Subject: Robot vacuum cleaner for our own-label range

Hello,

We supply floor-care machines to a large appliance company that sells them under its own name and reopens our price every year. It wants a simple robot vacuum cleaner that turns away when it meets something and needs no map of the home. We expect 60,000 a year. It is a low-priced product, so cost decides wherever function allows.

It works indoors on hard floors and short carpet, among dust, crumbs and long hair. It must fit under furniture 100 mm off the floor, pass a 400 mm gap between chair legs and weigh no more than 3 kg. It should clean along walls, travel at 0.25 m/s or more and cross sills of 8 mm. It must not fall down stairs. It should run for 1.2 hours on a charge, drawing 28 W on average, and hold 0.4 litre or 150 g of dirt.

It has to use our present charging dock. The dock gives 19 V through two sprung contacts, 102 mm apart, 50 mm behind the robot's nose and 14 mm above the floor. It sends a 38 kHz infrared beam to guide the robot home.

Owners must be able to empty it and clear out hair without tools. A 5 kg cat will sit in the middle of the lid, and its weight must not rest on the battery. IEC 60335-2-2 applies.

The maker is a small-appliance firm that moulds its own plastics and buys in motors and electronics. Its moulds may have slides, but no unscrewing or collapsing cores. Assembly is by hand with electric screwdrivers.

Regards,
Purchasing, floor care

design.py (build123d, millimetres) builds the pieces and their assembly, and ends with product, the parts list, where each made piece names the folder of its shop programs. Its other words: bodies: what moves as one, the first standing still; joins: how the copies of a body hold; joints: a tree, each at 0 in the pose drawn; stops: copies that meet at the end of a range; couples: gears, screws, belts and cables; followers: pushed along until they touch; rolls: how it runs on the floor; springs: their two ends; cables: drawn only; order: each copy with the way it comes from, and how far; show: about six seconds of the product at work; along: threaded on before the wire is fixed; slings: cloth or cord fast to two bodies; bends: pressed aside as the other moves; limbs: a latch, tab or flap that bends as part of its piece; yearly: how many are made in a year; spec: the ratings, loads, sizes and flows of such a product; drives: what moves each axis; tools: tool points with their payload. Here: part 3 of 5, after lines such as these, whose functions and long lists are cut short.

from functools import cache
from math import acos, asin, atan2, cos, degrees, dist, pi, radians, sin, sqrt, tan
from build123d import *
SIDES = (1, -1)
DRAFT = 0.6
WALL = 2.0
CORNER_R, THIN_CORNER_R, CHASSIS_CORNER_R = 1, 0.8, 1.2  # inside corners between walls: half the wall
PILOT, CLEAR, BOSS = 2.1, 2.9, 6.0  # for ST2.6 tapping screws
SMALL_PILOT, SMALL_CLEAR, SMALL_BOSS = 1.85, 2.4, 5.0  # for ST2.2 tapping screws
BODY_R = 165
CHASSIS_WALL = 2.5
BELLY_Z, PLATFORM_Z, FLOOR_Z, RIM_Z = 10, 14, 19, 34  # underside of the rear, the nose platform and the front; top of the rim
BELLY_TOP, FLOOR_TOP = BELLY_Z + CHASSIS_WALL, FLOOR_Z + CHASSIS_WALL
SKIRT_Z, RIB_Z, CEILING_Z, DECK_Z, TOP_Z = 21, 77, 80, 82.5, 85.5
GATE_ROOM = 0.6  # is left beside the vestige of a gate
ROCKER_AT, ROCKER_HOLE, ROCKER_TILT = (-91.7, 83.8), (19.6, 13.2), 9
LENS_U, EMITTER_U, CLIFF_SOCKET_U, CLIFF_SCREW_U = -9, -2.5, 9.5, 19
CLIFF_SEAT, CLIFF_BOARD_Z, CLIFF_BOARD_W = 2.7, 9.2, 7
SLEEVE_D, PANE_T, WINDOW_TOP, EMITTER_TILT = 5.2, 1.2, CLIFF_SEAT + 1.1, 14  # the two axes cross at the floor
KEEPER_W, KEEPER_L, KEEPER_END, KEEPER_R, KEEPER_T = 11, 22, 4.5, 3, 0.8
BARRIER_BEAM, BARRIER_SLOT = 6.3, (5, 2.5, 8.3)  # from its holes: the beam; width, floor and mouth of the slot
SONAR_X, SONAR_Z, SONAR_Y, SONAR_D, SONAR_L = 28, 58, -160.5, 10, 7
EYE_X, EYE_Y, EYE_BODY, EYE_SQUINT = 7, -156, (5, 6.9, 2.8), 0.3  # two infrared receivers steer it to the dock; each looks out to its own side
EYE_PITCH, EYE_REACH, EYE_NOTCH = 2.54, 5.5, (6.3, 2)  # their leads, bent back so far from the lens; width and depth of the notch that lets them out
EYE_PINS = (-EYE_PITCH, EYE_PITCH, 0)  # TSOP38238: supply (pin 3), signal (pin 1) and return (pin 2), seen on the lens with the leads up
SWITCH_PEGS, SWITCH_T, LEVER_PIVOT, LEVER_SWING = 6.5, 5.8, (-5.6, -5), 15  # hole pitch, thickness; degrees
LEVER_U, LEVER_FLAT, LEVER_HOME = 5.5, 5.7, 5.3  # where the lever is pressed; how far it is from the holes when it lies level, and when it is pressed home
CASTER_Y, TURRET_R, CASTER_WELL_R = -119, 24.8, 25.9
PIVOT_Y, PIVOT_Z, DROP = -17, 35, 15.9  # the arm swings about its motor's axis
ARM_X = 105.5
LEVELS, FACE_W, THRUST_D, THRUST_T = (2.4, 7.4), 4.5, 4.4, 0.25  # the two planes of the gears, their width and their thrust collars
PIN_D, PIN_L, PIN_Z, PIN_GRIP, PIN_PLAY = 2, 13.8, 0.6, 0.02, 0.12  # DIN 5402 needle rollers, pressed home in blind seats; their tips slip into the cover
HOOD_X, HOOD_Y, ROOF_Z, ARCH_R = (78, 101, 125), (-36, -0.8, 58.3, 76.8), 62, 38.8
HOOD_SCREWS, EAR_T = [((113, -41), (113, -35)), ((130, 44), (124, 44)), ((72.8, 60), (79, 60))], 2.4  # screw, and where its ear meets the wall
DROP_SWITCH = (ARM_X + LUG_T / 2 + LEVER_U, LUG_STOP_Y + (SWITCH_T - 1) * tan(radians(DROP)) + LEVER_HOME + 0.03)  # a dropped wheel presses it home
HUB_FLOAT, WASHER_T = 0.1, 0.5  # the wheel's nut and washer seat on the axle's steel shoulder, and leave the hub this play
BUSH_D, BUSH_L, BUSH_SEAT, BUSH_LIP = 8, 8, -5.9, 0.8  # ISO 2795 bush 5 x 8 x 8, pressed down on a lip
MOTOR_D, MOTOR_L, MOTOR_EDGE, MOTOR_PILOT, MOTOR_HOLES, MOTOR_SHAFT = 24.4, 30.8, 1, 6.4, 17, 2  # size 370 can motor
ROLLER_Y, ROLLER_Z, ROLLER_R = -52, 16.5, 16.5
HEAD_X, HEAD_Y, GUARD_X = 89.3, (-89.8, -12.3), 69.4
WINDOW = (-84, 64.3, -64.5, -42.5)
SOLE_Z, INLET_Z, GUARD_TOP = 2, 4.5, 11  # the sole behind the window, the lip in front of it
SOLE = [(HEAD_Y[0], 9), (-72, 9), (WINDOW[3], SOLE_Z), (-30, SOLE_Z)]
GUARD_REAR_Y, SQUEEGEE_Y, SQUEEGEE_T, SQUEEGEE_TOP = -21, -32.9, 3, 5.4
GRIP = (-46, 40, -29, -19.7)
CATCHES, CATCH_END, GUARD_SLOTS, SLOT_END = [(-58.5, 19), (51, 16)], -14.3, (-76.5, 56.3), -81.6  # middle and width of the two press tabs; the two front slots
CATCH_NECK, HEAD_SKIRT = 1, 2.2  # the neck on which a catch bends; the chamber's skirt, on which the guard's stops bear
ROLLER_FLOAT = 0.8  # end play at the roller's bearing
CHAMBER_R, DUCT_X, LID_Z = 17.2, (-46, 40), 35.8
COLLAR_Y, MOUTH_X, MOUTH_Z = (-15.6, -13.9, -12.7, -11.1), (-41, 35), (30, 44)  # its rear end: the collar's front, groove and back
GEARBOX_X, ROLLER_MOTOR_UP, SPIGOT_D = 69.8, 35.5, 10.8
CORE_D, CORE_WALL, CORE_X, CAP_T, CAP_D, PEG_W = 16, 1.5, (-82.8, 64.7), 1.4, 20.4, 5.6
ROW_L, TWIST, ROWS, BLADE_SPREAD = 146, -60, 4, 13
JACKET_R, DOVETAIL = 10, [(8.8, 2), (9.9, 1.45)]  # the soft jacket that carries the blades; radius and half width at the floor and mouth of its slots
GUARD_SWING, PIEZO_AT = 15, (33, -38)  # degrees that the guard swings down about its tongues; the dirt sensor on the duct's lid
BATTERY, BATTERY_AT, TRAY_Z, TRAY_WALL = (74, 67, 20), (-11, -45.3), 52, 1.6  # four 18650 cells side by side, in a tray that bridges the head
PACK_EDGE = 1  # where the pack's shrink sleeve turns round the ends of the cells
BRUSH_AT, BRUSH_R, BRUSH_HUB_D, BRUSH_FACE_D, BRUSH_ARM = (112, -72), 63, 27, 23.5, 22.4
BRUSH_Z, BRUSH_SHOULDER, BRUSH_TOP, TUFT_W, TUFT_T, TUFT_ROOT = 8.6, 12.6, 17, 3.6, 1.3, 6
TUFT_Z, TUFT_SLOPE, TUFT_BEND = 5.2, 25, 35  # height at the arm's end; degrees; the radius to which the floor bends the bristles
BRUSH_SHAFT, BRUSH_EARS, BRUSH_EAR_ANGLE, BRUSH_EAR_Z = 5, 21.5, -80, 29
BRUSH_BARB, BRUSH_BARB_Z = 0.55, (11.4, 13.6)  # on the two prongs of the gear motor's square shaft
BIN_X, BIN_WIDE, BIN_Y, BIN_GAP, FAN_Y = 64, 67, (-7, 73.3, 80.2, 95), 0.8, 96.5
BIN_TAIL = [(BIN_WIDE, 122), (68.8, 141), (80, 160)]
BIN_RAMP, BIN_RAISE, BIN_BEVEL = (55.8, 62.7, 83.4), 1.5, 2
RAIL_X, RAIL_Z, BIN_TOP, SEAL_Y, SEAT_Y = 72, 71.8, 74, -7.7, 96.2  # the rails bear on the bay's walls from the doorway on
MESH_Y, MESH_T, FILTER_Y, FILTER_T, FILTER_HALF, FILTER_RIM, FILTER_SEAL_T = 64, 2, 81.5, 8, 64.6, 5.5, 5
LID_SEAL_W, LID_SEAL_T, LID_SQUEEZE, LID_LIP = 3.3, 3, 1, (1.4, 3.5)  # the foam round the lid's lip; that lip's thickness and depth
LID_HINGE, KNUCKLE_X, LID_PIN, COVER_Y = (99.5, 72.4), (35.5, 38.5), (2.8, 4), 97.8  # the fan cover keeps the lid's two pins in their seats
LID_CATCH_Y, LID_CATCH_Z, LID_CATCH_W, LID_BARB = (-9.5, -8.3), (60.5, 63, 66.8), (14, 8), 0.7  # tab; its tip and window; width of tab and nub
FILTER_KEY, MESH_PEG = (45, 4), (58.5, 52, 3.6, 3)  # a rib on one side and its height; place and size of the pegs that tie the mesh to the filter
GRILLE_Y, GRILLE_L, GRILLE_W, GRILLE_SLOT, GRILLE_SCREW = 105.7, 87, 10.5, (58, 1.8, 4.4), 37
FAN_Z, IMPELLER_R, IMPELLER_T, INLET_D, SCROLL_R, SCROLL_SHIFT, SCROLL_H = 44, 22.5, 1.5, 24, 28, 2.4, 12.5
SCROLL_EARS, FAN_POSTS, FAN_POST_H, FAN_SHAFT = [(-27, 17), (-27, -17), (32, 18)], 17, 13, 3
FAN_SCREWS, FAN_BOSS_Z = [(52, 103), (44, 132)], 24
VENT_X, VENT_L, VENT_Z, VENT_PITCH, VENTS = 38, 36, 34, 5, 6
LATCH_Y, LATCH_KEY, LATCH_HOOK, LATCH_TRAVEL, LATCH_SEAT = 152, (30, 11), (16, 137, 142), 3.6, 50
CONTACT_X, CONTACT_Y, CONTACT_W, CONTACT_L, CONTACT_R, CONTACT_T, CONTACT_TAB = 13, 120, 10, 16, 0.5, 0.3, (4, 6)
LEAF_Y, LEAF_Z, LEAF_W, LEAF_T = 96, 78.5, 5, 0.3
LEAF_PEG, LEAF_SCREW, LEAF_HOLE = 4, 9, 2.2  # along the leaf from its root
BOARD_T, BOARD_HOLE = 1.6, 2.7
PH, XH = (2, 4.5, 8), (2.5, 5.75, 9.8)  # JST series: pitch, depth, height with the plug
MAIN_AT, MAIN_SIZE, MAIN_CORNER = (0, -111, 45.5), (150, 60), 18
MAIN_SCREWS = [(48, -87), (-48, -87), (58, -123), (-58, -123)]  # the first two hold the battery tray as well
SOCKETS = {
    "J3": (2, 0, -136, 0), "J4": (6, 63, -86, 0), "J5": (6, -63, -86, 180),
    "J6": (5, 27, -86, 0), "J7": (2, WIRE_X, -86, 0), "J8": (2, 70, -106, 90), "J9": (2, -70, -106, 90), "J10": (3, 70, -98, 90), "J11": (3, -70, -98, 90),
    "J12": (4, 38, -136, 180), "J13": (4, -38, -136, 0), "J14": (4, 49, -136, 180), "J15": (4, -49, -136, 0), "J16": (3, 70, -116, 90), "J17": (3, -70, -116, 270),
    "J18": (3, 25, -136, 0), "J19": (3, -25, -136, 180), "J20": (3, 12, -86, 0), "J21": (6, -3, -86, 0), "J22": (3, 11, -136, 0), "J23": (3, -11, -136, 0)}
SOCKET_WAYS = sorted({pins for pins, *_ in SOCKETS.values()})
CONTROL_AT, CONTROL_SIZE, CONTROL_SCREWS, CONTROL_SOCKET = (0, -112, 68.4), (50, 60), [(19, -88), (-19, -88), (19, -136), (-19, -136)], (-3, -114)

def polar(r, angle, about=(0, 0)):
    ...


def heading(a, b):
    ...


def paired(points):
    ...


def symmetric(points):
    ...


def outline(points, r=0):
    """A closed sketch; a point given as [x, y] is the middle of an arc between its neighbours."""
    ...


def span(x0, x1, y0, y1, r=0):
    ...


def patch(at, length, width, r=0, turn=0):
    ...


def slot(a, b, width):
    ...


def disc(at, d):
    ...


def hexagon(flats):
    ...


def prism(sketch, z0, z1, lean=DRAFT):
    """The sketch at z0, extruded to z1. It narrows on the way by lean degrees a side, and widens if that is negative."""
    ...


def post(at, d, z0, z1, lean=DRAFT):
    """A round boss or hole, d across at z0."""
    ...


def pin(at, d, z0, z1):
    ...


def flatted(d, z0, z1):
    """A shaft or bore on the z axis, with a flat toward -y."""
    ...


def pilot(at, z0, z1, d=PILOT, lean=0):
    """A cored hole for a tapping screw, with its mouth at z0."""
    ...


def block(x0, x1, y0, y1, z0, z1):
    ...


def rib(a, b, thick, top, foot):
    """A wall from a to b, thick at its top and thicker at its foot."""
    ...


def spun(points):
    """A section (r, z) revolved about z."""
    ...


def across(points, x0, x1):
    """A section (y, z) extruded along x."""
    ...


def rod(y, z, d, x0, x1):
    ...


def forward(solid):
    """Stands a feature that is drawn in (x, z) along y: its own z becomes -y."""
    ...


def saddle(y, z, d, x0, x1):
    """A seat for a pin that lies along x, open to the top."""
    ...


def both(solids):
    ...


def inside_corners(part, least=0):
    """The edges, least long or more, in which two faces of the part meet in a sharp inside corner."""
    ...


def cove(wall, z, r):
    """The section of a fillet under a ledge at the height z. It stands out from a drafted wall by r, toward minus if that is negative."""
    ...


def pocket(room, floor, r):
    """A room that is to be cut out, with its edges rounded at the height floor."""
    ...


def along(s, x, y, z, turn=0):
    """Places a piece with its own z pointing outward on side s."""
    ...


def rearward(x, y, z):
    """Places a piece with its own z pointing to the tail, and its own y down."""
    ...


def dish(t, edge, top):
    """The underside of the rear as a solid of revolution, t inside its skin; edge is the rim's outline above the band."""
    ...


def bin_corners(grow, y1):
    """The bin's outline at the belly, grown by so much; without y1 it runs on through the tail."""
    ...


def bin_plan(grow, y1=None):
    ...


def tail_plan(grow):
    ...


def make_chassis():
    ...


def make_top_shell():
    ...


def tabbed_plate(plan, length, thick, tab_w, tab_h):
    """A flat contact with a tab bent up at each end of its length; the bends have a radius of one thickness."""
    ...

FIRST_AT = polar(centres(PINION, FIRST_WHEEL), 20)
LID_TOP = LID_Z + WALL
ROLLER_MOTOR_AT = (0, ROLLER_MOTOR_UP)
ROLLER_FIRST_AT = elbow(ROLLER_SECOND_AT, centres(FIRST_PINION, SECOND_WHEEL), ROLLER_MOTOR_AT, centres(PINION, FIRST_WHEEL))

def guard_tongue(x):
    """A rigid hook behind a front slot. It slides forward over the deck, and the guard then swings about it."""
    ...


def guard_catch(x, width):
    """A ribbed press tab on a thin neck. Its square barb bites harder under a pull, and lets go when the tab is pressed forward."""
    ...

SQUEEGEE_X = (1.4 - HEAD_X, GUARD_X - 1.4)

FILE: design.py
def squeegee_section(lip):
    """The strip's head fills the groove in the sole; its lip hangs below."""
    y, half = SQUEEGEE_Y, SQUEEGEE_T / 2
    return [(y + half, SOLE_Z), (y + half - 0.05, SQUEEGEE_TOP), (y - half + 0.05, SQUEEGEE_TOP), (y - half, SOLE_Z), *lip]


@cache
def make_guard():
    (x0, x1, y0, y1), (g0, g1, gy0, gy1), skirt = WINDOW, GRIP, ROLLER_Y - CHAMBER_R - HEAD_SKIRT
    with BuildPart() as hollow:
        add([rod(ROLLER_Y, ROLLER_Z, 2 * CHAMBER_R + 0.2, -HEAD_X, HEAD_X) & across([*((y, z + 1.3) for y, z in SOLE), (-30, 20), (HEAD_Y[0], 20)], -HEAD_X, HEAD_X),
             across([(-33.2, GUARD_TOP + 1), (-33, SQUEEGEE_TOP + 1.8), (-26.6, SQUEEGEE_TOP + 1.8), (-21.6, GUARD_TOP + 1)], -HEAD_X, HEAD_X)])
        add(prism(span(3.7 - HEAD_X, GUARD_X - 2, -90, -10), GUARD_TOP + 1, SOLE_Z), mode=Mode.INTERSECT)
        # two seats for the roller's bearing
        add([rib((-HEAD_X, y), (x0, y), 1.4, GUARD_TOP + 2, SOLE_Z) for y in (ROLLER_Y - 14, ROLLER_Y + 14)], mode=Mode.SUBTRACT)
    with BuildPart() as guard:
        # the ends are long skids, under which the side brushes pass; the lip between them lets crumbs in
        add([across([*SOLE, (GUARD_REAR_Y, 9.4), (GUARD_REAR_Y, GUARD_TOP), (HEAD_Y[0], GUARD_TOP)], -HEAD_X - 1, HEAD_X),
             across([SOLE[1], (y0 - 0.6, INLET_Z), (y0, INLET_Z), (y0, GUARD_TOP), (SOLE[1][0], GUARD_TOP)], x0, x1)])
        add(prism(span(-HEAD_X, GUARD_X, -95, -10), GUARD_TOP, 0), mode=Mode.INTERSECT)
        add([prism(span(g0, g1, gy0 - 2, gy1), SOLE_Z + 0.8, GUARD_TOP, -5), *(guard_catch(*catch) for catch in CATCHES)])
        add([hollow.part, pocket(prism(span(g0 + 1.6, g1 - 1.6, gy0 - 0.4, gy1 - 1.6), SOLE_Z + 2.8, GUARD_TOP + 1, -5), SOLE_Z + 2.8, CORNER_R),
             block(x0, x1, y0, y1, 0, GUARD_TOP), rod(ROLLER_Y, ROLLER_Z, 2 * ROLLER_R + 1, x0, x1) & block(x0, x1, -80, -20, SOLE_Z + 0.4, GUARD_TOP),
             across(squeegee_section([(SQUEEGEE_Y, 0)]), *SQUEEGEE_X), *(block(x - 1, x + 1, HEAD_Y[0] - 1, SLOT_END, 0, GUARD_TOP + 1) for x in GUARD_SLOTS),
             *(block(x - 1.2, x + 1.2, HEAD_Y[0] - 1, HEAD_Y[0] + 13, 0, GUARD_TOP + 1) for x in (1.1 - HEAD_X, GUARD_X - 1.1))], mode=Mode.SUBTRACT)
        # the tongues, and two stops that bear on the housing's skirt when the floor drags the guard back
        add([*(guard_tongue(x) for x in GUARD_SLOTS), *(prism(span(x - 6, x + 6, skirt - 1.8, skirt), GUARD_TOP, GUARD_TOP + 2, 6) for x in (-60, 30))])
    return guard.part


SQUEEGEE_LIP = [(SQUEEGEE_Y - 0.5, SOLE_Z), (SQUEEGEE_Y - 0.5, 0.3), (SQUEEGEE_Y + 0.5, 0.3), (SQUEEGEE_Y + 0.5, SOLE_Z)]  # it wipes the floor once the bristles give


@cache
def make_squeegee():
    with BuildPart() as strip:
        add(across(squeegee_section(SQUEEGEE_LIP), *SQUEEGEE_X))
    return strip.part


# ---------------------------------------------------------------- roller: its pieces are built along z, and the rows about their middle

CORE_L, CORE_BORE = CORE_X[1] - CORE_X[0], CORE_D - 2 * CORE_WALL
CAP_HUB, CAP_PLUG, CAP_WAIST, BEARING_T = 11.4, 7.5, 2, 1.6
BEARING_X, SPIGOT_END = CORE_X[0] - CAP_T - ROLLER_FLOAT - BEARING_T, BEARING_T + ROLLER_FLOAT + CAP_T + CAP_PLUG + 0.6


def twisted(sketch, length=ROW_L):
    """A section swept along the roller's helix; it stands as drawn at z = 0."""
    twist = TWIST * length / ROW_L
    return Solid.extrude_linear_with_rotation((Pos(Z=-length / 2) * Rot(Z=-twist / 2) * sketch).face(), (0, 0, -length / 2), (0, 0, length), twist)

def jacket_section():
    """Four pairs of blades, the first pair on the x axis, with a dovetail slot between each pair and the next."""
    foot, tip, lean = sqrt(JACKET_R ** 2 - 1.1 ** 2), ROLLER_R - 0.5, 360 / ROWS / 2
    blade, channel = [(foot, -1.1), (tip, -0.6), (tip, 0.6), (foot, 1.1)], [*((r, -half) for r, half in DOVETAIL[::-1]), *DOVETAIL]
    features = [(blade, -BLADE_SPREAD), (blade, BLADE_SPREAD), (channel, lean)]
    return outline([polar(dist((0, 0), p), heading((0, 0), p) + turn + 360 * k / ROWS) for k in range(ROWS) for points, turn in features for p in points])


@cache
def make_roller_core():
    with BuildPart() as core:
        with BuildSketch():
            Circle(CORE_D / 2)
            Circle(CORE_BORE / 2, mode=Mode.SUBTRACT)
        extrude(amount=CORE_L)
    return core.part


@cache
def make_blade_jacket():
    """All eight blades in one, moulded round the core."""
    with BuildPart() as jacket:
        add(twisted(jacket_section()))
        add(pin((0, 0), CORE_D, -ROW_L, ROW_L), mode=Mode.SUBTRACT)
    return jacket.part


@cache
def make_bristle_strip():
    """Its back is drawn into a slot of the jacket from one end, and the caps shut it in."""
    count, foot = 32, JACKET_R + 0.6
    back = [(DOVETAIL[0][0] + 0.05, DOVETAIL[0][1] - 0.1), (DOVETAIL[1][0], DOVETAIL[1][1] - 0.08), (foot, DOVETAIL[1][1] - 0.08)]
    with BuildPart() as strip:
        add(twisted(outline([*back, *((r, -half) for r, half in back[::-1])])))
        spots = [(k + 0.5) / count - 0.5 for k in range(count)]
        tuft = Plane.YZ * prism(patch((0, 0), 2, 2), foot - 0.5, ROLLER_R - 0.15, -11)
        add([Pos(Z=f * ROW_L) * Rot(Z=f * TWIST) * tuft for f in spots])
    return strip.part


def roller_cap(hole):
    """A hair shield on z = 0 to CAP_T, and below it a ribbed plug that is glued into the core."""
    with BuildPart() as cap:
        add([post((0, 0), CAP_HUB, 0, -CAP_PLUG), *(prism(patch((0, 0), CORE_D, 2, turn=a), 0, -CAP_PLUG) for a in range(0, 180, 45))])
        add(post((0, 0), CORE_BORE - 0.06, 0, -CAP_PLUG, 0.5), mode=Mode.INTERSECT)
        add(pin((0, 0), CAP_D, 0, CAP_T))
        add(hole, mode=Mode.SUBTRACT)
    return cap.part


@cache
def make_drive_cap():
    """Its square socket widens both ways from a waist, so that the roller's far end swings out of the chamber."""
    with BuildPart() as socket:
        for z, width in ((CAP_T, 1), (0, 0.3), (-CAP_WAIST, 0.25), (-2 * CAP_WAIST, 1.3), (-CAP_PLUG, 1.4)):
            with BuildSketch(Plane.XY.offset(z)):
                Rectangle(PEG_W + width, PEG_W + width)
        loft(ruled=True)
    return roller_cap(socket.part)


@cache
def make_end_cap():
    return roller_cap(post((0, 0), 7.2, CAP_T, -CAP_PLUG, 0.5))


@cache
def make_roller_bearing():
    """The roller runs on its spigot, where a screw and a washer keep it captive; the guard holds it up in the chamber's end."""
    r, foot = CHAMBER_R - 0.15, GUARD_TOP + 0.05 - ROLLER_Z
    with BuildPart() as bearing:
        add([prism(outline([(r + 0.1, foot), (r, 0.2), [0, r], (-r, 0.2), (-r - 0.1, foot)]), 0, BEARING_T, 0), post((0, 0), 7, BEARING_T, SPIGOT_END, 0.5)])
        add(pilot((0, 0), SPIGOT_END, BEARING_T), mode=Mode.SUBTRACT)
    return bearing.part


# ---------------------------------------------------------------- side brush, built about its shaft

BRUSH_ARM_ENDS, BRUSH_ARM_T, ARM_TURN = [(BRUSH_FACE_D / 2 - 0.6, 7), (BRUSH_ARM, 5.6)], 3.6, 45  # reach and width; the arms lie on the square shaft's diagonals


def tuft_height(r):
    """The middle line of an arm and of its tuft."""
    return TUFT_Z + (BRUSH_ARM - r) * tan(radians(TUFT_SLOPE))


@cache
def make_brush_hub():
    """Soft, so that its sloping arms give way on a sill; it is moulded round the roots of the four tufts."""
    r, root = BRUSH_HUB_D / 2, BRUSH_FACE_D / 2
    with BuildPart() as arm:
        for x, width in BRUSH_ARM_ENDS:
            with BuildSketch(Plane.YZ.offset(x)):
                add(outline(symmetric([(width / 2 - 0.08, tuft_height(x) - BRUSH_ARM_T / 2), (width / 2, tuft_height(x) + BRUSH_ARM_T / 2)])))
        loft(ruled=True)
        add(make_tuft(), mode=Mode.SUBTRACT)
    with BuildPart() as hub:
        add(spun([(0, BRUSH_Z), (root, BRUSH_Z), (r, BRUSH_SHOULDER), (r - 0.15, BRUSH_TOP), (r - 1.9, BRUSH_TOP), (r - 2.1, BRUSH_SHOULDER + 0.4),
                  (root - 1.3, BRUSH_Z + 1.8), (6.4, BRUSH_Z + 1.8), (6.2, BRUSH_TOP), (0, BRUSH_TOP)]))
        with PolarLocations(0, 4, ARM_TURN):
            add(arm.part)
        add([prism(patch((0, 0), BRUSH_SHAFT + 0.2, BRUSH_SHAFT + 0.2), BRUSH_TOP, BRUSH_Z + 1.8, 0.5), *both([barb_window()])], mode=Mode.SUBTRACT)
    return hub.part


def barb_window():
    """A barb of the shaft snaps into it."""
    z0, z1 = BRUSH_BARB_Z
    return Plane.YZ * prism(patch((0, (z0 + z1) / 2), 3.4, z1 - z0), BRUSH_SHAFT / 2, BRUSH_ARM + 20, -0.5)


def tuft_line(up):
    """The tuft's side view, so far above its middle: it slopes down to the floor, and bends along it."""
    start, level = BRUSH_ARM - TUFT_ROOT, TUFT_T / 2 + 0.05
    knee = BRUSH_ARM + (TUFT_Z - level) / tan(radians(TUFT_SLOPE))
    centre = (knee + TUFT_BEND * tan(radians(TUFT_SLOPE / 2)), level + TUFT_BEND)
    return [(start, tuft_height(start) + up / cos(radians(TUFT_SLOPE))), polar(TUFT_BEND - up, -90 - TUFT_SLOPE, centre),
            list(polar(TUFT_BEND - up, -90 - TUFT_SLOPE / 2, centre)), polar(TUFT_BEND - up, -90, centre), (BRUSH_R, level + up)]


@cache
def make_tuft():
    """A fan of nylon bristles. It leaves its arm above the level of the head's sole, and is drawn as the floor bends it."""
    length, strands = BRUSH_R - BRUSH_ARM - 1, 7
    with BuildSketch() as fan:
        add(span(-TUFT_ROOT - 1, 0, -TUFT_W / 2, TUFT_W / 2))
        add([outline([(0, k * 0.36 - 0.7), (length, k * 1.62 - 0.68), (length, k * 1.62 + 0.68), (0, k * 0.36 + 0.7)]) for k in range(-(strands // 2), strands // 2 + 1)])
    with BuildPart() as tuft:
        add(Pos(X=BRUSH_ARM + 1) * prism(fan.sketch, -1, BRUSH_TOP, 0))
        add(forward(prism(outline(tuft_line(TUFT_T / 2) + tuft_line(-TUFT_T / 2)[::-1]), -10, 10, 0)), mode=Mode.INTERSECT)
    return tuft.part


# ---------------------------------------------------------------- bin

BIN_LEAN = (BIN_TOP - BELLY_Z) * tan(radians(DRAFT))  # by which its walls stand further out at the top
MOUTH = (*MOUTH_X, *MOUTH_Z)
MOUTH_R, GASKET_W, GASKET_T = 1.5, 7.5, 5  # the collar squeezes the foam by a third
SCREEN_Z, SCREEN_TOP = BELLY_Z + BIN_RAISE + WALL, BIN_TOP - LID_LIP[1] - 0.2  # floor under the filter, and its top


@cache
def bin_body(t, top):
    (ya, yb, yc), z = BIN_RAMP, BELLY_Z + t
    with BuildPart() as body:
        add(prism(bin_plan(-t, y1=BIN_Y[3]), BELLY_Z - 1, top, -DRAFT))
        add(across([(-20, 0), (110, 0), (110, z), (yc + 0.4 + t, z), (yc + t, z + BIN_RAISE), (yb, z + BIN_RAISE), (ya, z), (-20, z)], -80, 80), mode=Mode.SUBTRACT)
    return body.part


def gasket_plan(grow):
    x0, x1, z0, z1 = MOUTH
    return span(x0 - grow, x1 + grow, z0 - grow, z1 + grow, MOUTH_R + grow / 2)


def bin_openings():
    """The mouth in the front wall and the blower's inlet in the rear wall."""
    return forward(prism(gasket_plan(0), -BIN_Y[0] - 4, 20, -1)), forward(post((0, FAN_Z), INLET_D, -BIN_Y[3] + 4, -120, -1))


def rails(x, y0, y1):
    """The two ledges on which the bin slides on the walls of its bay; their noses are tapered at the side and from below."""
    with BuildPart() as rail:
        add(prism(outline([(x - 0.5, y0), (x + 3, y0 + 1), (RAIL_X, y0 + 8), (RAIL_X, y1), (x - 0.5, y1)]), RAIL_Z, BIN_TOP, 0))
        add(across([(y0 - 1, RAIL_Z), (y0 + 14, RAIL_Z), (y0 - 1, RAIL_Z + 1.3)], x - 1, RAIL_X + 1), mode=Mode.SUBTRACT)
        # their roots are rounded, within the gap to the bay's wall
        add(forward(prism(outline(cove(x + (RAIL_Z - BELLY_Z + 1) * tan(radians(DRAFT)), RAIL_Z, BIN_GAP - 0.1)), -y0 - 14, 1 - y1, 0)))
    return both([rail.part])


def lid_seats():
    return both([saddle(*LID_HINGE, LID_PIN[0] + 0.3, KNUCKLE_X[1], KNUCKLE_X[1] + LID_PIN[1] + 0.4)])


def bin_eyes():
    """The holes of the bin's two upper lugs; the fan cover's front columns stand in them."""
    return [post(at, 9.6, BIN_TOP - 2.5, BIN_TOP, -DRAFT) for at in paired(FAN_SCREWS[:1])]


@cache
def make_bin():
    floor, y1 = BELLY_Z + BIN_RAISE + 1, BIN_Y[3]
    with BuildPart() as tub:
        add(bin_body(0, BIN_TOP))
        add(prism(bin_plan(-BIN_BEVEL, y1=y1), BELLY_Z, BELLY_Z + 4, -42) + block(-90, 90, -20, 110, BELLY_Z + 4, TOP_Z), mode=Mode.INTERSECT)
        # the nub for the lid's catch, and the seats of its hinge
        tip, under, (hy, hz) = LID_CATCH_Y[1] - LID_BARB, LID_CATCH_Z[1] + 0.15, LID_HINGE
        add(across([(BIN_Y[0], under), (tip, under + 0.03), (tip, under + 0.5), (tip + 0.8, under + 2.7), (BIN_Y[0], under + 3.4)], -LID_CATCH_W[1] / 2, LID_CATCH_W[1] / 2))
        add(both([across([(y1, hz - 3), (hy + 3, hz - 2.8), (hy + 3, BIN_TOP), (y1, BIN_TOP)], KNUCKLE_X[1] + 0.3, KNUCKLE_X[1] + LID_PIN[1] + 2.6)]))
        add([forward(prism(gasket_plan(GASKET_W + 0.5), -BIN_Y[0] - 1, -SEAL_Y, 0)), forward(pin((0, FAN_Z), 2 * SCROLL_R + 2, 1 - y1, -SEAT_Y)),
             *rails(BIN_X, BIN_Y[0], BIN_Y[1])])
        add([forward(post((x, FAN_Z + z), BOSS - 0.4, -SEAT_Y - SCROLL_H, 1 - y1, -DRAFT)) for x, z in SCROLL_EARS])
        for x, y in paired(FAN_SCREWS[:1]):
            add(forward(prism(patch((x, FAN_BOSS_Z + EAR_T / 2), 10, EAR_T + 0.14), 1 - y1, -y - 4, 0.5)))
            add(prism(outline([(x - CLEAR / 2, y), [x, y - CLEAR / 2], (x + CLEAR / 2, y), (x + CLEAR / 2 + 0.1, y + 5), (x - CLEAR / 2 - 0.1, y + 5)]), FAN_BOSS_Z - 1,
                      FAN_BOSS_Z + 4, 0), mode=Mode.SUBTRACT)
            plan = outline([(x - 7.4, y1), (x + 7.4, y1), (x + 7.2, y), [x, y + 7], (x - 7.2, y)])
            add(prism(plan, BIN_TOP, BIN_TOP - 3, 0) & across([(y1, BIN_TOP - 2.4), (y + 8, BIN_TOP - 2.2), (y + 8, TOP_Z), (y1, TOP_Z)], -BIN_X, BIN_X))
        add(bin_body(WALL, BIN_TOP + 1), mode=Mode.SUBTRACT)
        fillet(inside_corners(tub.part).filter_by(lambda edge: bin_body(WALL / 2, BIN_TOP).is_inside(edge @ 0.5)), CORNER_R)
        add([*bin_openings(), *bin_eyes(), *lid_seats(),
             *(forward(pilot((x, FAN_Z + z), -SEAT_Y - SCROLL_H, -SEAT_Y - 1)) for x, z in SCROLL_EARS)], mode=Mode.SUBTRACT)
        # guides for the mesh; guides and feet for the filter, whose foam bears on the rear wall
        guides = [(BIN_X, MESH_Y - 0.9), (BIN_X, MESH_Y + MESH_T + 0.9), (BIN_WIDE, FILTER_Y - 0.8)]
        add(both([prism(span(x - 6, x - 1, y - 0.8, y + 0.8), floor - 1, BELLY_Z + 34)
                  for x, y in guides] + [rib((30, FILTER_Y), (30, y1 - 1), 1.3, SCREEN_Z, BELLY_Z + WALL - 0.1)]))
        # a key on one side, so that the filter goes home only the right way round
        add(rib((FILTER_KEY[0], FILTER_Y - 3), (FILTER_KEY[0], FILTER_Y + 4.5), 1.4, SCREEN_Z + FILTER_KEY[1], BELLY_Z + WALL - 0.1))
    return tub.part


LID_SEAL = (BIN_LEAN - WALL + LID_SQUEEZE - LID_SEAL_W, BIN_LEAN - WALL + LID_SQUEEZE)  # its inner and outer edge, from the bin's outline
LID_SEAL_R = CORNER_R + LID_SQUEEZE  # at its outer corners


@cache
def make_bin_lid():
    """Hinged at the rear and latched in front; its lip carries a foam seal. Two fins hold the filter's top back, and two finger dishes lift it."""
    (thick, deep), y, (hy, hz), top = LID_LIP, FILTER_Y + BIN_LEAN - 0.05, LID_HINGE, BIN_TOP + WALL
    (front, back), tip, width = LID_CATCH_Y, LID_CATCH_Z[0], LID_CATCH_W[0]
    knuckle = [(BIN_Y[3], BIN_TOP), (hy - 3, BIN_TOP), (hy - 1.9, hz - 0.9), [hy, hz - 2.1], (hy + 2.1, hz), (hy + 2, BIN_TOP), (hy, top), (BIN_Y[3], top)]
    fin = across([(y - 8, BIN_TOP), (y, BIN_TOP), (y - 0.1, SCREEN_TOP - 2), (y - 1.6, SCREEN_TOP - 6), (y - 6, SCREEN_TOP - 6)], 0, BIN_X)
    with BuildPart() as lid:
        add([prism(bin_plan(BIN_LEAN, y1=BIN_Y[3]), BIN_TOP, BIN_TOP + WALL, 0), prism(bin_plan(LID_SEAL[0], y1=BIN_Y[3]), BIN_TOP, BIN_TOP - deep)])
        add(prism(bin_plan(LID_SEAL[0] - thick, y1=BIN_Y[3]), BIN_TOP, BIN_TOP - deep - 1, -DRAFT), mode=Mode.SUBTRACT)
        add(both([fin & prism(patch((40, y), 1.4, 20), BIN_TOP, SCREEN_TOP - 7)]))
        add([prism(patch((s * 20, 28), 22, 34, 8), BIN_TOP, BIN_TOP - 8, 10) for s in SIDES])
        add([prism(patch((s * 20, 28), 18.8, 30.8, 6.4), BIN_TOP + WALL, BIN_TOP - 6, 10) for s in SIDES], mode=Mode.SUBTRACT)
        fillet(inside_corners(lid.part).filter_by(lambda edge: abs((edge @ 0.5).X) < 35 and 0 < (edge @ 0.5).Y < 50), CORNER_R)
        add(both([across(knuckle, *KNUCKLE_X), rod(hy, hz, LID_PIN[0], KNUCKLE_X[1], KNUCKLE_X[1] + LID_PIN[1])]))
        add([block(-width / 2, width / 2, front - 0.1, BIN_Y[0], BIN_TOP, top), prism(span(-width / 2, width / 2, front - 0.1, back + 0.1), BIN_TOP, tip)])
        # the catch's window, and the slope that leads the front edge under the shell
        add([catch_window(), across([(front - 1, top - 1.2), (BIN_Y[0] + 7, top), (front - 1, top)], -BIN_WIDE, BIN_WIDE)], mode=Mode.SUBTRACT)
    return lid.part


def catch_window():
    half = LID_CATCH_W[1] / 2 + 0.3
    return block(-half, half, LID_CATCH_Y[0] - 30, LID_CATCH_Y[1] + 0.2, *LID_CATCH_Z[1:])


@cache
def make_lid_seal():
    """Foam frame round the lid's lip, at its free width; the bin's walls squeeze it by 30 per cent."""
    with BuildPart() as seal:
        with BuildSketch():
            add(outline(bin_corners(LID_SEAL[1], BIN_Y[3]), LID_SEAL_R))
            add(bin_plan(LID_SEAL[0], y1=BIN_Y[3]), mode=Mode.SUBTRACT)
        extrude(amount=LID_SEAL_T)
    return seal.part


@cache
def make_gasket():
    """Foam seal round the bin's mouth, at its free thickness."""
    with BuildPart() as gasket:
        with BuildSketch():
            add(gasket_plan(GASKET_W))
            add(gasket_plan(0), mode=Mode.SUBTRACT)
        extrude(amount=GASKET_T)
    return gasket.part


FLAP_T, FLAP_PLAN = 0.05, (MOUTH[0] - 2, MOUTH[1] + 2, MOUTH_Z[0] - MOUTH_Z[1] - 2, 6, 2)
FLAP_PLANE = Plane((0, BIN_Y[0] + WALL - (MOUTH_Z[1] - BELLY_Z + 1) * tan(radians(DRAFT)) + FLAP_T, MOUTH_Z[1]), x_dir=(1, 0, 0), z_dir=(0, *polar(1, 180 + DRAFT)))


@cache
def make_flap():
    """Film that hangs over the mouth and keeps the dirt in; 50 Pa lift it. Its upper edge is stuck to the wall."""
    with BuildPart() as flap:
        extrude(FLAP_PLANE * span(*FLAP_PLAN), FLAP_T)
    return flap.part


def fan_plan(grow, front=0):
    """With front, it runs out through the open side."""
    return outline(symmetric([(BIN_WIDE + grow, FAN_Y - grow - 8 * front), *tail_plan(grow)]))


def fan_body(t, top, front=0):
    with BuildPart() as body:
        add(dish(t, [(161.3, 20.5, 0.75, 0.75), (BODY_R - 0.6, 23, 1, 0.45)], top))
        add(prism(fan_plan(-t, front), BELLY_Z - 1, top, -DRAFT), mode=Mode.INTERSECT)
    return body.part


def grille_plan(grow, longer=0):
    x = (GRILLE_L - GRILLE_W) / 2 + longer
    return slot((-x, GRILLE_Y), (x, GRILLE_Y), GRILLE_W + 2 * grow)


def grille_seat():
    """Its ends leave room for the grille's gate; the two bosses place the grille."""
    return [prism(grille_plan(0.2, GATE_ROOM - 0.2), BELLY_Z - 1, BELLY_Z + WALL, 0), *(post((s * GRILLE_SCREW, GRILLE_Y), BOSS, BELLY_Z, BELLY_Z + 8) for s in SIDES)]


def vents():
    return [forward(prism(patch((s * VENT_X, VENT_Z + k * VENT_PITCH), VENT_L, 2.4, 1.1), -146, -190, -1)) for s in SIDES for k in range(VENTS)]


@cache
def make_fan_housing():
    """The rear of the bin: open at the top and toward the dirt chamber."""
    foot = BELLY_Z + 0.5
    with BuildPart() as seat:
        add([prism(patch((0, LATCH_Y), 10, 1.4, turn=turn), LATCH_SEAT, foot, -DRAFT) for turn in (0, 90)])
        fillet(inside_corners(seat.part), THIN_CORNER_R)
    with BuildPart() as inside:
        add([post(at, BOSS + 1, FAN_BOSS_Z, foot, -DRAFT) for at in paired(FAN_SCREWS)])
        add([prism(grille_plan(2, GATE_ROOM - 0.2), BELLY_Z + 2 * WALL - 0.2, foot, 0), *(post((s * GRILLE_SCREW, GRILLE_Y), BOSS + 3.4, BELLY_Z + 10, foot, -DRAFT) for s in SIDES)])
        add([seat.part, *(prism(patch((0, LATCH_Y), 4.2, 1.1, turn=turn), LATCH_SEAT + 16, LATCH_SEAT, -0.5) for turn in (0, 90))])
        add(fan_body(1, BIN_TOP), mode=Mode.INTERSECT)
    with BuildPart() as housing:
        add(fan_body(0, BIN_TOP))
        add(fan_body(WALL, BIN_TOP + 1, front=1), mode=Mode.SUBTRACT)
        fillet(inside_corners(housing.part), CORNER_R)
        add(vents(), mode=Mode.SUBTRACT)
        add([inside.part, *rails(BIN_WIDE, FAN_Y, BIN_TAIL[0][1])])
        add([*grille_seat(), prism(patch((0, GRILLE_Y), GRILLE_SLOT[0] + 3, GRILLE_W - 2.5), BELLY_Z, BELLY_Z + 5, 0),
             *(pin((s * GRILLE_SCREW, GRILLE_Y), CLEAR, BELLY_Z, BELLY_Z + 11) for s in SIDES),
             *(pilot(at, FAN_BOSS_Z, BELLY_Z + 2.4) for at in paired(FAN_SCREWS))], mode=Mode.SUBTRACT)
    return housing.part


@cache
def make_grille():
    length, width, pitch = GRILLE_SLOT
    with BuildPart() as grille:
        add([prism(grille_plan(0), BELLY_Z, BELLY_Z + WALL, 0), *(post((s * GRILLE_SCREW, GRILLE_Y), BOSS - 0.3, BELLY_Z + WALL, BELLY_Z + 8) for s in SIDES)])
        add([*(prism(slot(((width - length) / 2, y), ((length - width) / 2, y), width), BELLY_Z, BELLY_Z + WALL, 0)
               for y in (GRILLE_Y - pitch / 2, GRILLE_Y + pitch / 2)),
             *(pilot((s * GRILLE_SCREW, GRILLE_Y), BELLY_Z + 8, BELLY_Z + 1.2) for s in SIDES)], mode=Mode.SUBTRACT)
    return grille.part


FAN_COLUMNS = [(*at, FAN_BOSS_Z + lug) for at, lug in zip(FAN_SCREWS, (EAR_T, 0))]  # the front two clamp the bin's lower lugs


def fan_counterbores():
    return [post((x, y), 5.4, z + WALL, BIN_TOP + 3, -DRAFT) for x, y, z in paired(FAN_COLUMNS)]


def latch_plans(grow):
    width, y0, y1 = LATCH_HOOK
    return patch((0, LATCH_Y), LATCH_KEY[0] + 2 * grow, LATCH_KEY[1] + 2 * grow, 3), span(-width / 2 - grow, width / 2 + grow, y0 - grow, y1 + grow)


@cache
def make_fan_cover():
    """Closes the fan housing, guides the latch and carries the blower's two contacts."""
    with BuildPart() as cover:
        add(prism(fan_plan(BIN_LEAN), BIN_TOP, BIN_TOP + WALL, 0))
        add([post((0, 0), 2 * BODY_R - 0.2, BIN_TOP, BIN_TOP + WALL, 20) & block(-90, 90, COVER_Y, 170, 0, TOP_Z)], mode=Mode.INTERSECT)
        add(both([block(KNUCKLE_X[0] - 0.4, KNUCKLE_X[1] + 0.4, BIN_Y[3], LID_HINGE[0] + 4.2, BIN_TOP, TOP_Z)]), mode=Mode.SUBTRACT)
        add([post((x, y), 8.4, z, BIN_TOP, -DRAFT) for x, y, z in paired(FAN_COLUMNS)])
        add([rib((s * (BIN_WIDE - 2.3), 108), (s * (BIN_WIDE - 2.3), 120), 1.4, BIN_TOP - 2.5, BIN_TOP) for s in SIDES])
        add([*fan_counterbores(), *(pin(at, CLEAR, 0, BIN_TOP) for at in paired(FAN_SCREWS)), *(prism(plan, BIN_TOP, TOP_Z, 0) for plan in latch_plans(0.25)),
             *(prism(patch((s * CONTACT_X, CONTACT_Y), CONTACT_W + 0.3, CONTACT_L + 0.3), BIN_TOP + WALL - CONTACT_T, TOP_Z, 0) for s in SIDES),
             *(prism(patch((s * CONTACT_X + k * (CONTACT_W - CONTACT_T) / 2, CONTACT_Y), 1.2, CONTACT_TAB[0] + 0.6), BIN_TOP, TOP_Z, 0) for s in SIDES
               for k in (1, -1))], mode=Mode.SUBTRACT)
    return cover.part


@cache
def make_latch():
    """Key and hook in one. Its spring holds it up against the cover, and the hook behind a rib of the shell."""
    key, (width, y0, y1), base, tip = latch_plans(0)[0], LATCH_HOOK, BIN_TOP - WALL, CEILING_Z - 0.6
    with BuildPart() as hook:
        add(across([(y0, BIN_TOP), (y1, BIN_TOP), (y1 - 0.06, tip), (y1 - 0.8, tip), (y0 + 0.03, RIB_Z - 0.6)], -width, width))
        add(prism(span(-width / 2, width / 2, y0 - 1, y1 + 1), BIN_TOP, TOP_Z), mode=Mode.INTERSECT)
    with BuildPart() as latch:
        add(prism(span(-LATCH_KEY[0] / 2 - 2, LATCH_KEY[0] / 2 + 2, y0 - 1.5, LATCH_Y + LATCH_KEY[1] / 2 + 1.5, 3), base, BIN_TOP, 0))
        add([prism(key, BIN_TOP, TOP_Z - 0.5), hook.part])
        add([*(prism(patch((s * 9, LATCH_Y), 8.4, LATCH_KEY[1] - 3.6, 1.2), base, TOP_Z - 2.5) for s in SIDES),
             prism(span(1.5 - width / 2, width / 2 - 1.5, y0 + 2, y1 - 1.3), base, RIB_Z - 0.6)], mode=Mode.SUBTRACT)
        add(post((0, LATCH_Y), 7.5, base, LATCH_SEAT + LATCH_TRAVEL, 0.5))
        add(post((0, LATCH_Y), 5, LATCH_SEAT, TOP_Z - 2.5, 0.5), mode=Mode.SUBTRACT)
    return latch.part


@cache
def make_bin_contact():
    return tabbed_plate(patch((0, 0), CONTACT_W, CONTACT_L, CONTACT_R), CONTACT_W, CONTACT_T, *CONTACT_TAB)


LEAF_BENDS = (13, CONTACT_Y - LEAF_Y, 3.5)  # flat root, reach to the point of contact, length of the lead-in
LEAF_R, LEAF_PRELOAD = 1.2, 4  # bend radius; degrees


def leaf_path():
    """The contact leaf's middle line in (x, z): root, slope, lead-in. It is drawn as it sits on its contact, and is bent LEAF_PRELOAD further."""
    root, reach, toe = LEAF_BENDS
    depth = LEAF_Z - BIN_TOP - WALL - 0.07
    return [(0, LEAF_T / 2), (root, LEAF_T / 2), (reach, depth), polar(toe, -25, (reach, depth))]


@cache
def make_contact_leaf():
    with BuildPart() as leaf:
        with BuildLine(Plane.XZ):
            FilletPolyline(*leaf_path(), radius=LEAF_R + LEAF_T / 2)
        with BuildSketch(Plane.YZ):
            with Locations((0, LEAF_T / 2)):
                Rectangle(LEAF_W, LEAF_T)
        sweep()
        add([pin((v, 0), LEAF_HOLE, 0, LEAF_T) for v in (LEAF_PEG, LEAF_SCREW)], mode=Mode.SUBTRACT)
    return leaf.part


# The blower is drawn flat: z runs rearward from the bin's rear wall, and y points down
FAN_MOTOR_Z, IMPELLER_BACK, IMPELLER_NOSE = SCROLL_H + WALL + FAN_POST_H, SCROLL_H - 2.3, 4
FAN_MOTOR_SCREWS = [polar(FAN_POSTS, a) for a in (90, 210, 330)]


def scroll_plan(t):
    r = SCROLL_R - t
    with BuildSketch() as plan:
        add([disc((SCROLL_SHIFT, 0), 2 * r), span(SCROLL_SHIFT + SCROLL_R - 19 + t, SCROLL_SHIFT + r - 0.3, 0, SCROLL_R - 2 + 3 * t)])
    return plan.sketch


@cache
def make_scroll():
    top = SCROLL_H + WALL
    with BuildPart() as scroll:
        add(prism(scroll_plan(0), SCROLL_H, 0))
        add([prism(scroll_plan(0), SCROLL_H, top, 0), *(prism(slot((x, -z), (0.7 * x, -0.7 * z), 7), SCROLL_H, top, 0) for x, z in SCROLL_EARS)])
        add([post(at, SMALL_BOSS, FAN_MOTOR_Z, top, -DRAFT) for at in FAN_MOTOR_SCREWS])
        add([pocket(prism(scroll_plan(1.8), SCROLL_H, -1, -DRAFT), SCROLL_H, CORNER_R), pin((0, 0), 8, 0, top), *(pin((x, -z), CLEAR, 0, top) for x, z in SCROLL_EARS),
             *(pilot(at, FAN_MOTOR_Z, top + 1, SMALL_PILOT, DRAFT) for at in FAN_MOTOR_SCREWS)], mode=Mode.SUBTRACT)
    return scroll.part


@cache
def make_impeller():
    """Seven backward-curved blades on a disc, bonded to the motor's flatted shaft."""
    back, eye = IMPELLER_BACK, INLET_D / 2 - 2
    with BuildSketch() as blade:
        SlotArc(Edge.make_three_point_arc(polar(eye, 0), polar(eye + 6, -27), polar(IMPELLER_R - 1, -52)), 1.4)
    with BuildPart() as impeller:
        add([pin((0, 0), 2 * IMPELLER_R, back, back + IMPELLER_T), post((0, 0), 7.4, back, IMPELLER_NOSE, 4)])
        one = prism(blade.sketch, back, 0.8)
        with PolarLocations(0, 7):
            add(one)
        add(flatted(FAN_SHAFT + 0.04, 0, SCROLL_H), mode=Mode.SUBTRACT)
    return impeller.part


# ---------------------------------------------------------------- bare circuit boards

def local(points, origin):
    return [(p[0] - origin[0], p[1] - origin[1]) for p in points]


MAIN_OUTLINE = symmetric([(MAIN_SIZE[0] / 2 - MAIN_CORNER, -MAIN_SIZE[1] / 2), (MAIN_SIZE[0] / 2, MAIN_CORNER - MAIN_SIZE[1] / 2), (MAIN_SIZE[0] / 2, MAIN_SIZE[1] / 2)])
CONTROL_OUTLINE = symmetric([(CONTROL_SIZE[0] / 2, -CONTROL_SIZE[1] / 2), (CONTROL_SIZE[0] / 2, CONTROL_SIZE[1] / 2)])
CLIFF_OUTLINE = [(LENS_U - 4, -CLIFF_BOARD_W / 2), (CLIFF_SCREW_U + 2, -CLIFF_BOARD_W / 2), (CLIFF_SCREW_U + 3.5, -2), (CLIFF_SCREW_U + 3.5, 2),
                 (CLIFF_SCREW_U + 2, CLIFF_BOARD_W / 2), (LENS_U - 4, CLIFF_BOARD_W / 2)]


def bare_board(points, holes, d):
    with BuildPart() as board:
        with BuildSketch():
            add(outline(points))
            with Locations(*holes):
                Circle(d / 2, mode=Mode.SUBTRACT)
        extrude(amount=BOARD_T)
    return board.part


@cache
def make_main_board():
    return bare_board(MAIN_OUTLINE, local(MAIN_SCREWS, MAIN_AT), BOARD_HOLE)


@cache
def make_control_board():
    return bare_board(CONTROL_OUTLINE, local(CONTROL_SCREWS, CONTROL_AT), BOARD_HOLE)


@cache
def make_cliff_board():
    return bare_board(CLIFF_OUTLINE, [(CLIFF_SCREW_U, 0)], SMALL_CLEAR)


# ---------------------------------------------------------------- bought parts

def joined(solids, holes=()):
    with BuildPart() as part:
        add(solids)
        if holes:
            add(holes, mode=Mode.SUBTRACT)
    return part.part


def pan_screw(d, length, head, high, point):
    """A cross-recessed pan head screw; point is the length of its tapered tip."""
    r, tip = head / 2, d / 10 if point > 1 else d * 0.38
    return joined([spun([(0, -length), (tip, -length), (d / 2, point - length), (d / 2, 0), (r, 0), (r, 0.6 * high), (0.72 * r, high), (0, high)])],
                  [prism(patch((0, 0), 0.58 * head, 0.15 * head, turn=turn), high + 0.1, 0.4 * high, 8) for turn in (0, 90)])


def make_tapping_screw(d, length):
    return pan_screw(d, length, round(1.9 * d, 1), 0.83 * d, 0.8 * d)


def make_dowel(d, length):
    return joined([spun([(0, 0), (0.4 * d, 0), (d / 2, d / 10), (d / 2, length - d / 10), (0.4 * d, length), (0, length)])])


def make_ring(outer, bore, length):
    return joined([pin((0, 0), outer, 0, length)], [pin((0, 0), bore, 0, length)])


def make_lock_nut():
    return joined([prism(hexagon(5.5), 0, 2.4, 0), spun([(0, 2.4), (2.6, 2.4), (2.2, 4), (0, 4)])], [pin((0, 0), 3, 0, 4)])


def make_clip():
    return joined([pin((0, 0), 9, 0, 0.7)], [pin((0, 0), 4, 0, 0.7), prism(outline([(0, -1.7), (5, -2), (5, 2), (0, 1.7)]), 0, 0.7, 0)])


def make_motor(screws, encoder):
    """A 370 can on z below 0, with its tapped holes at screws; the wheel motors have a Hall board and its socket on the tail."""
    if encoder:
        tail = [pin((0, 0), MOTOR_D - 0.6, -MOTOR_L, -MOTOR_L - 2.4), block(-6, 6, 8, 11.5, -MOTOR_L - 2.4, -MOTOR_L - 6.4)]
    else:
        tail = [block(k * 8 - 1, k * 8 + 1, -0.3, 0.3, -MOTOR_L, -MOTOR_L - 3.5) for k in (1, -1)]
    return joined([pocket(pin((0, 0), MOTOR_D, 0, -MOTOR_L), 0, MOTOR_EDGE), pin((0, 0), MOTOR_PILOT, 0, 1.7), *tail],
                  [pin((0, 0), MOTOR_SHAFT + 0.06, 2, -40), *(pin(at, 3, 0, -3.5) for at in screws)])


def make_motor_shaft(encoder):
    magnet = [pin((0, 0), 14, -MOTOR_L - 3, -MOTOR_L - 5.5)] if encoder else []
    return joined([flatted(MOTOR_SHAFT, LEVELS[0], LEVELS[0] + FACE_W), pin((0, 0), MOTOR_SHAFT, LEVELS[0], -MOTOR_L - (4 if encoder else 1)), *magnet])


def make_brush_motor():
    """Gearbox with a spigot through the floor and two ears, and a flat can motor on top."""
    low, high = FLOOR_TOP + 0.8, FLOOR_TOP + 15
    return joined([pin((0, 0), 36, low, high), pin((0, 0), 10, FLOOR_Z, low), prism(slot((-BRUSH_EARS, 0), (BRUSH_EARS, 0), 7), BRUSH_EAR_Z, BRUSH_EAR_Z + WALL, 0),
                   pin((0, 1.5), 32, high, high + 19.5), pin((0, 1.5), 6, high, high + 21), block(-3, 3, 9, 14, high, high + 22)],
                  [pin((0, 0), 7.2, 0, high - 3), pin((0, 0), 12.4, low + 3, low + 6.2), *(pin((k * BRUSH_EARS, 0), CLEAR, 0, high) for k in (1, -1))])


def make_brush_shaft():
    """Square, and slit into two barbed prongs."""
    low, (z0, z1), x = FLOOR_TOP + 0.8, BRUSH_BARB_Z, BRUSH_SHAFT / 2 - 0.05
    barb = forward(prism(outline([(x - 0.2, z0), (x, z0), (x + BRUSH_BARB, z1 - BRUSH_BARB - 0.2), (x + BRUSH_BARB, z1 - BRUSH_BARB), (x, z1), (x - 0.2, z1)]),
                         -1.5, 1.5, 0))
    return joined([prism(patch((0, 0), BRUSH_SHAFT, BRUSH_SHAFT), BRUSH_TOP, z0 - 0.6, 0.5), *both([barb]), pin((0, 0), 7.1, BRUSH_TOP, low + 10),
                   pin((0, 0), 12, low + 3.1, low + 6.1)],
                  [block(-0.6, 0.6, -4, 4, 0, low)])


def make_fan_stator():
    """Driver board with its steel carrier, the wound stator, and the socket."""
    z = FAN_MOTOR_Z
    return joined([pin((0, 0), 2 * FAN_POSTS + 7, z, z + 1.6), pin((0, 0), 19, z, z - 9), block(-5, 5, -13, -8, z + 1.6, z + 7)],
                  [pin((0, 0), FAN_SHAFT + 0.06, z - 10, z + 2), *(pin(at, SMALL_CLEAR, z, z + 2) for at in FAN_MOTOR_SCREWS)])


def make_fan_rotor():
    z = FAN_MOTOR_Z
    bell = spun([(0, IMPELLER_BACK + IMPELLER_T), (FAN_SHAFT / 2, IMPELLER_BACK + IMPELLER_T), (FAN_SHAFT / 2, z - 11.5), (10, z - 11.5), (12, z - 10), (12, z - 1),
                 (10, z - 1), (10, z - 9.1), (FAN_SHAFT / 2, z - 9.1),
                 (FAN_SHAFT / 2, z + 1.7), (2.5, z + 1.7), (2.5, z + 2.3), (0, z + 2.3)])
    return joined([bell, flatted(FAN_SHAFT, IMPELLER_NOSE, IMPELLER_BACK + IMPELLER_T)])


def make_microswitch():
    return joined([block(-6.4, 6.4, -5, 1.5, 0, SWITCH_T), *(block(u - 0.45, u + 0.45, 1.5, 5, 2.7, 3.1) for u in (-5.1, 0, 5.1))],
                  [pin(LEVER_PIVOT, 1.5, 0.9, SWITCH_T - 0.9), *(pin((k * SWITCH_PEGS / 2, 0), 2, 0, SWITCH_T) for k in (1, -1))])


def make_switch_lever():
    """Drawn flat, about its pivot."""
    r = LEVER_FLAT + LEVER_PIVOT[1]
    return joined([pin((0, 0), 2 * r, 1, SWITCH_T - 1), block(0, 12.6, -r, 0.3 - r, 1, SWITCH_T - 1)])


def make_barrier():
    """A slotted photo-interrupter with its own resistors and a socket at the back; the slot opens toward -y."""
    width, floor, mouth = BARRIER_SLOT
    return joined([block(-6.4, 6.4, -mouth, 2.5, 0, SWITCH_T), block(-4, 4, 2.5, 8, 0.6, SWITCH_T - 0.6)],
                  [block(-width / 2, width / 2, -mouth, -floor, 0, SWITCH_T), *(pin((k * SWITCH_PEGS / 2, 0), 2, 0, SWITCH_T) for k in (1, -1))])

def make_infrared_receiver():
    """It lies on its back on z = 0, and its lens looks up. Its three leads leave toward +y, and are bent back."""
    width, length, thick = EYE_BODY
    bent = [(length / 2, 1), (EYE_REACH - 0.2, 1), (EYE_REACH - 0.2, 0), (EYE_REACH + 0.2, 0), (EYE_REACH + 0.2, 1.4), (length / 2, 1.4)]
    return joined([prism(patch((0, 0), width, length), 0, thick, 0), spun([(0, thick), (2, thick), list(polar(2, 45, (0, thick))), (0, thick + 2)]),
                   *(across(bent, x - 0.25, x + 0.25) for x in EYE_PINS)])


PADDLE_HEEL = (8.5, 1.5)  # the corner that stops the rocker


def make_rocker():
    length, width = ROCKER_HOLE
    wings = both([forward(prism(outline([(length / 2 - 0.3, CHASSIS_WALL + 0.05), (length / 2 + 0.5, CHASSIS_WALL + 0.05), (length / 2 - 0.3, 8)]), -3, 3, 0))])
    return joined([prism(patch((0, 0), 23, 16.5), 0, -1.9, 10), prism(patch((0, 0), length - 0.3, width - 0.3), 0, 11, 0), *wings,
                   *(block(k * 3.5 - 0.4, k * 3.5 + 0.4, -2.4, 2.4, 11, 17) for k in (1, -1))],
                  [block(-9, 9, -5.8, 5.8, -2, PADDLE_HEEL[0] * sin(radians(ROCKER_TILT)) + PADDLE_HEEL[1] * cos(radians(ROCKER_TILT))),
                   forward(pin((0, 0), 2.1, -6.3, 6.3))])


def make_paddle():
    x, z = PADDLE_HEEL
    return joined([forward(prism(outline([(-x + 0.1, -3.6), [0, -2.6], (x - 0.1, -3.6), (x, z), (-x, z)]), -5.6, 5.6, 0)), forward(pin((0, 0), 2, -6.2, 6.2))])


def make_socket(pins, series=PH):
    """A JST header with its keyed plug in it."""
    pitch, depth, high = series
    x, y, rim = pitch * (pins + 0.95) / 2, depth / 2, 0.75 * high
    return joined([block(-x, x, -y, y, 0, rim), block(0.3 - x, x - 0.3, 0.55 - y, y - 0.55, rim, high)], [block(1.6 - x, x - 1.6, -y - 1, 0.55 - y, 2, rim)])


def make_lamp(tilt=0, d=3, high=5.2):
    """A leaded lamp; a slanted one stands on a wedge."""
    lamp = spun([(0, -1), (d / 2 + 0.4, -1), (d / 2 + 0.4, 1), (d / 2, 1), (d / 2, high - d / 2), list(polar(d / 2, 45, (0, high - d / 2))), (0, high)])
    return joined([Rot(Y=-tilt) * lamp], [block(-d, d, -d, d, -d, 0)])


def make_battery():
    length, width, high = BATTERY
    with BuildPart() as pack:
        add(forward(prism(patch((0, high / 2), length, high, 9), -width / 2, width / 2, 0)))
        fillet([edge for end in pack.faces().filter_by(Axis.Y) for edge in end.edges()], PACK_EDGE)
    return pack.part


def make_mesh():
    """A moulded frame with polyester mesh, sold as the pre-filter. Its two pegs stand in the filter's frame, so that it comes out only with the filter."""
    half, high, notch = BIN_X - WALL - 0.2, BIN_TOP - SCREEN_Z - 0.2, (BIN_X + LID_SEAL[0] - LID_LIP[0] - 0.3, SCREEN_TOP - SCREEN_Z)
    frame = outline(symmetric([(half - CORNER_R, 0), (half, CORNER_R), (half + 0.5, notch[1]), notch, (notch[0], high)]))
    pegs = both([prism(patch(MESH_PEG[:2], *MESH_PEG[2:]), 0, MESH_Y + MESH_T - FILTER_Y - 4.5, 0)])
    return joined([prism(frame, 0, MESH_T, 0), *pegs], [block(x - 17, x + 17, 5, high - 5, z, z + 0.8) for x in (-39, 0, 39) for z in (0, MESH_T - 0.8)])


def make_filter():
    """A pleated paper cassette with a pull tab on top, a notch for the bin's key, and two sockets for the mesh."""
    high = SCREEN_TOP - SCREEN_Z
    folds = [(k * 2.5, 1 + (k % 2) * (FILTER_T - 3)) for k in range(-22, 23)]
    sides = [[*folds, (55, -1), (-55, -1)], [*((x, z + 1) for x, z in folds), (55, FILTER_T + 1), (-55, FILTER_T + 1)]]
    (key, deep), (x, y, wide, thick) = FILTER_KEY, MESH_PEG
    tab = [block(-12, 12, high - 1.5, high, FILTER_T, FILTER_T + 7), block(-12, 12, high, high + 3, FILTER_T + 5.5, FILTER_T + 7)]
    frame = outline(symmetric([(FILTER_HALF - CORNER_R, 0), (FILTER_HALF, CORNER_R), (FILTER_HALF, high)]))
    return joined([prism(frame, 0, FILTER_T, 0), *tab],
                  [*(forward(prism(outline(side), -FILTER_RIM, FILTER_RIM - high, 0)) for side in sides), block(key - 1.2, key + 1.2, 0, deep + 0.3, FILTER_T - 5, FILTER_T),
                   *both([prism(patch((x, y), wide + 0.3, thick + 0.3), FILTER_T, FILTER_T - 4.5, 0)])])


def make_filter_seal():
    """The foam frame on the cassette's clean side, at its free thickness; the bin's rear wall squeezes it by 30 per cent."""
    half, high = 55 + FILTER_RIM, SCREEN_TOP - SCREEN_Z
    return joined([block(-half, half, 0, high, 0, -FILTER_SEAL_T)], [block(-55, 55, FILTER_RIM, high - FILTER_RIM, 0, -FILTER_SEAL_T)])


# ---------------------------------------------------------------- where the pieces stand

def on_arm(s, at=(0, 0), z=0, turn=0, flip=1):
    """A place on the gear arm of side s; flip = -1 turns the piece over."""
    return along(s * flip, flip * (ARM_X + z), PIVOT_Y + at[0], PIVOT_Z + at[1], turn)


def on_gearbox(at=(0, 0), z=0, turn=0, flip=1):
    return along(flip, flip * (GEARBOX_X + z), ROLLER_Y + at[0], ROLLER_Z + at[1], turn)


def on_wheel_motor(s):
    return on_arm(s, turn=heading((0, 0), FIRST_AT) + 180 * (s < 0))


def on_roller(x, turn=0, flip=1):
    return along(flip, flip * x, ROLLER_Y, ROLLER_Z, turn)


def on_blower(at=(0, 0), z=0):
    return rearward(at[0], SEAT_Y + z, FAN_Z - at[1])


def on_brush(s, turn=0):
    return Pos(s * BRUSH_AT[0], BRUSH_AT[1]) * Rot(Z=turn)


# The microswitches lie flat, their levers to the front and the levers' tips inward.
SWITCHES = [Pos(s * DROP_SWITCH[0], DROP_SWITCH[1], ROOF_Z + SWITCH_T * (s > 0)) * Rot(Y=180 * (s > 0)) for s in SIDES]
MAIN_TOP, CONTROL_TOP, GEAR_TOP = MAIN_AT[2] + BOARD_T, CONTROL_AT[2] + BOARD_T, LEVELS[1] + FACE_W
ROW_X = sum(CORE_X) / 2
CASTER = Pos(0, CASTER_Y)
ROLLER_MOTOR_PLACE = on_gearbox(ROLLER_MOTOR_AT, turn=heading(ROLLER_MOTOR_AT, ROLLER_FIRST_AT))
PIEZO = Pos(*PIEZO_AT, LID_TOP)
FILTER_PLACE = Pos(0, FILTER_Y + FILTER_T, SCREEN_Z) * Rot(X=90 - DRAFT)  # it leans with the rear wall


def sockets(pins):
    return [Pos(x, y, MAIN_TOP) * Rot(Z=turn) for count, x, y, turn in SOCKETS.values() if count == pins]


if __name__ == "__main__":
    here = Location()
    screw_8, screw_12, small_screw, leaf_screw = (make_tapping_screw(*size) for size in ((2.6, 8), (2.6, 12), (2.2, 6.5), (2, 5)))
    motor_screw, gear_pin, switch, lever = pan_screw(3, 5, 5.6, 2.4, 0.36), make_dowel(PIN_D, PIN_L), make_microswitch(), make_switch_lever()
    wheel_motor, wheel_shaft = make_motor([polar(MOTOR_HOLES / 2, a) for a in (90, 270)], True), make_motor_shaft(True)
    brush_motor, brush_shaft, bush, nut = make_brush_motor(), make_brush_shaft(), make_ring(BUSH_D, 5, BUSH_L), make_lock_nut()
    socket_2, socket_3, socket_4, socket_5, socket_6, receiver, emitter = *map(make_socket, SOCKET_WAYS), make_lamp(), make_lamp(EMITTER_TILT)
    barrier, eye, large_washer, washer = make_barrier(), make_infrared_receiver(), make_ring(9, 3.2, KEEPER_T), make_ring(7, 3.2, WASHER_T)
    sonar = joined([pin((0, 0), SONAR_D - 0.1, 0, SONAR_L), *(pin((k * 2.5, 0), 0.7, SONAR_L, SONAR_L + 3) for k in (1, -1))])
    assembly = Compound(children=[
        here * make_chassis(),  # Chassis-1
        here * make_top_shell(),  # Top shell-1
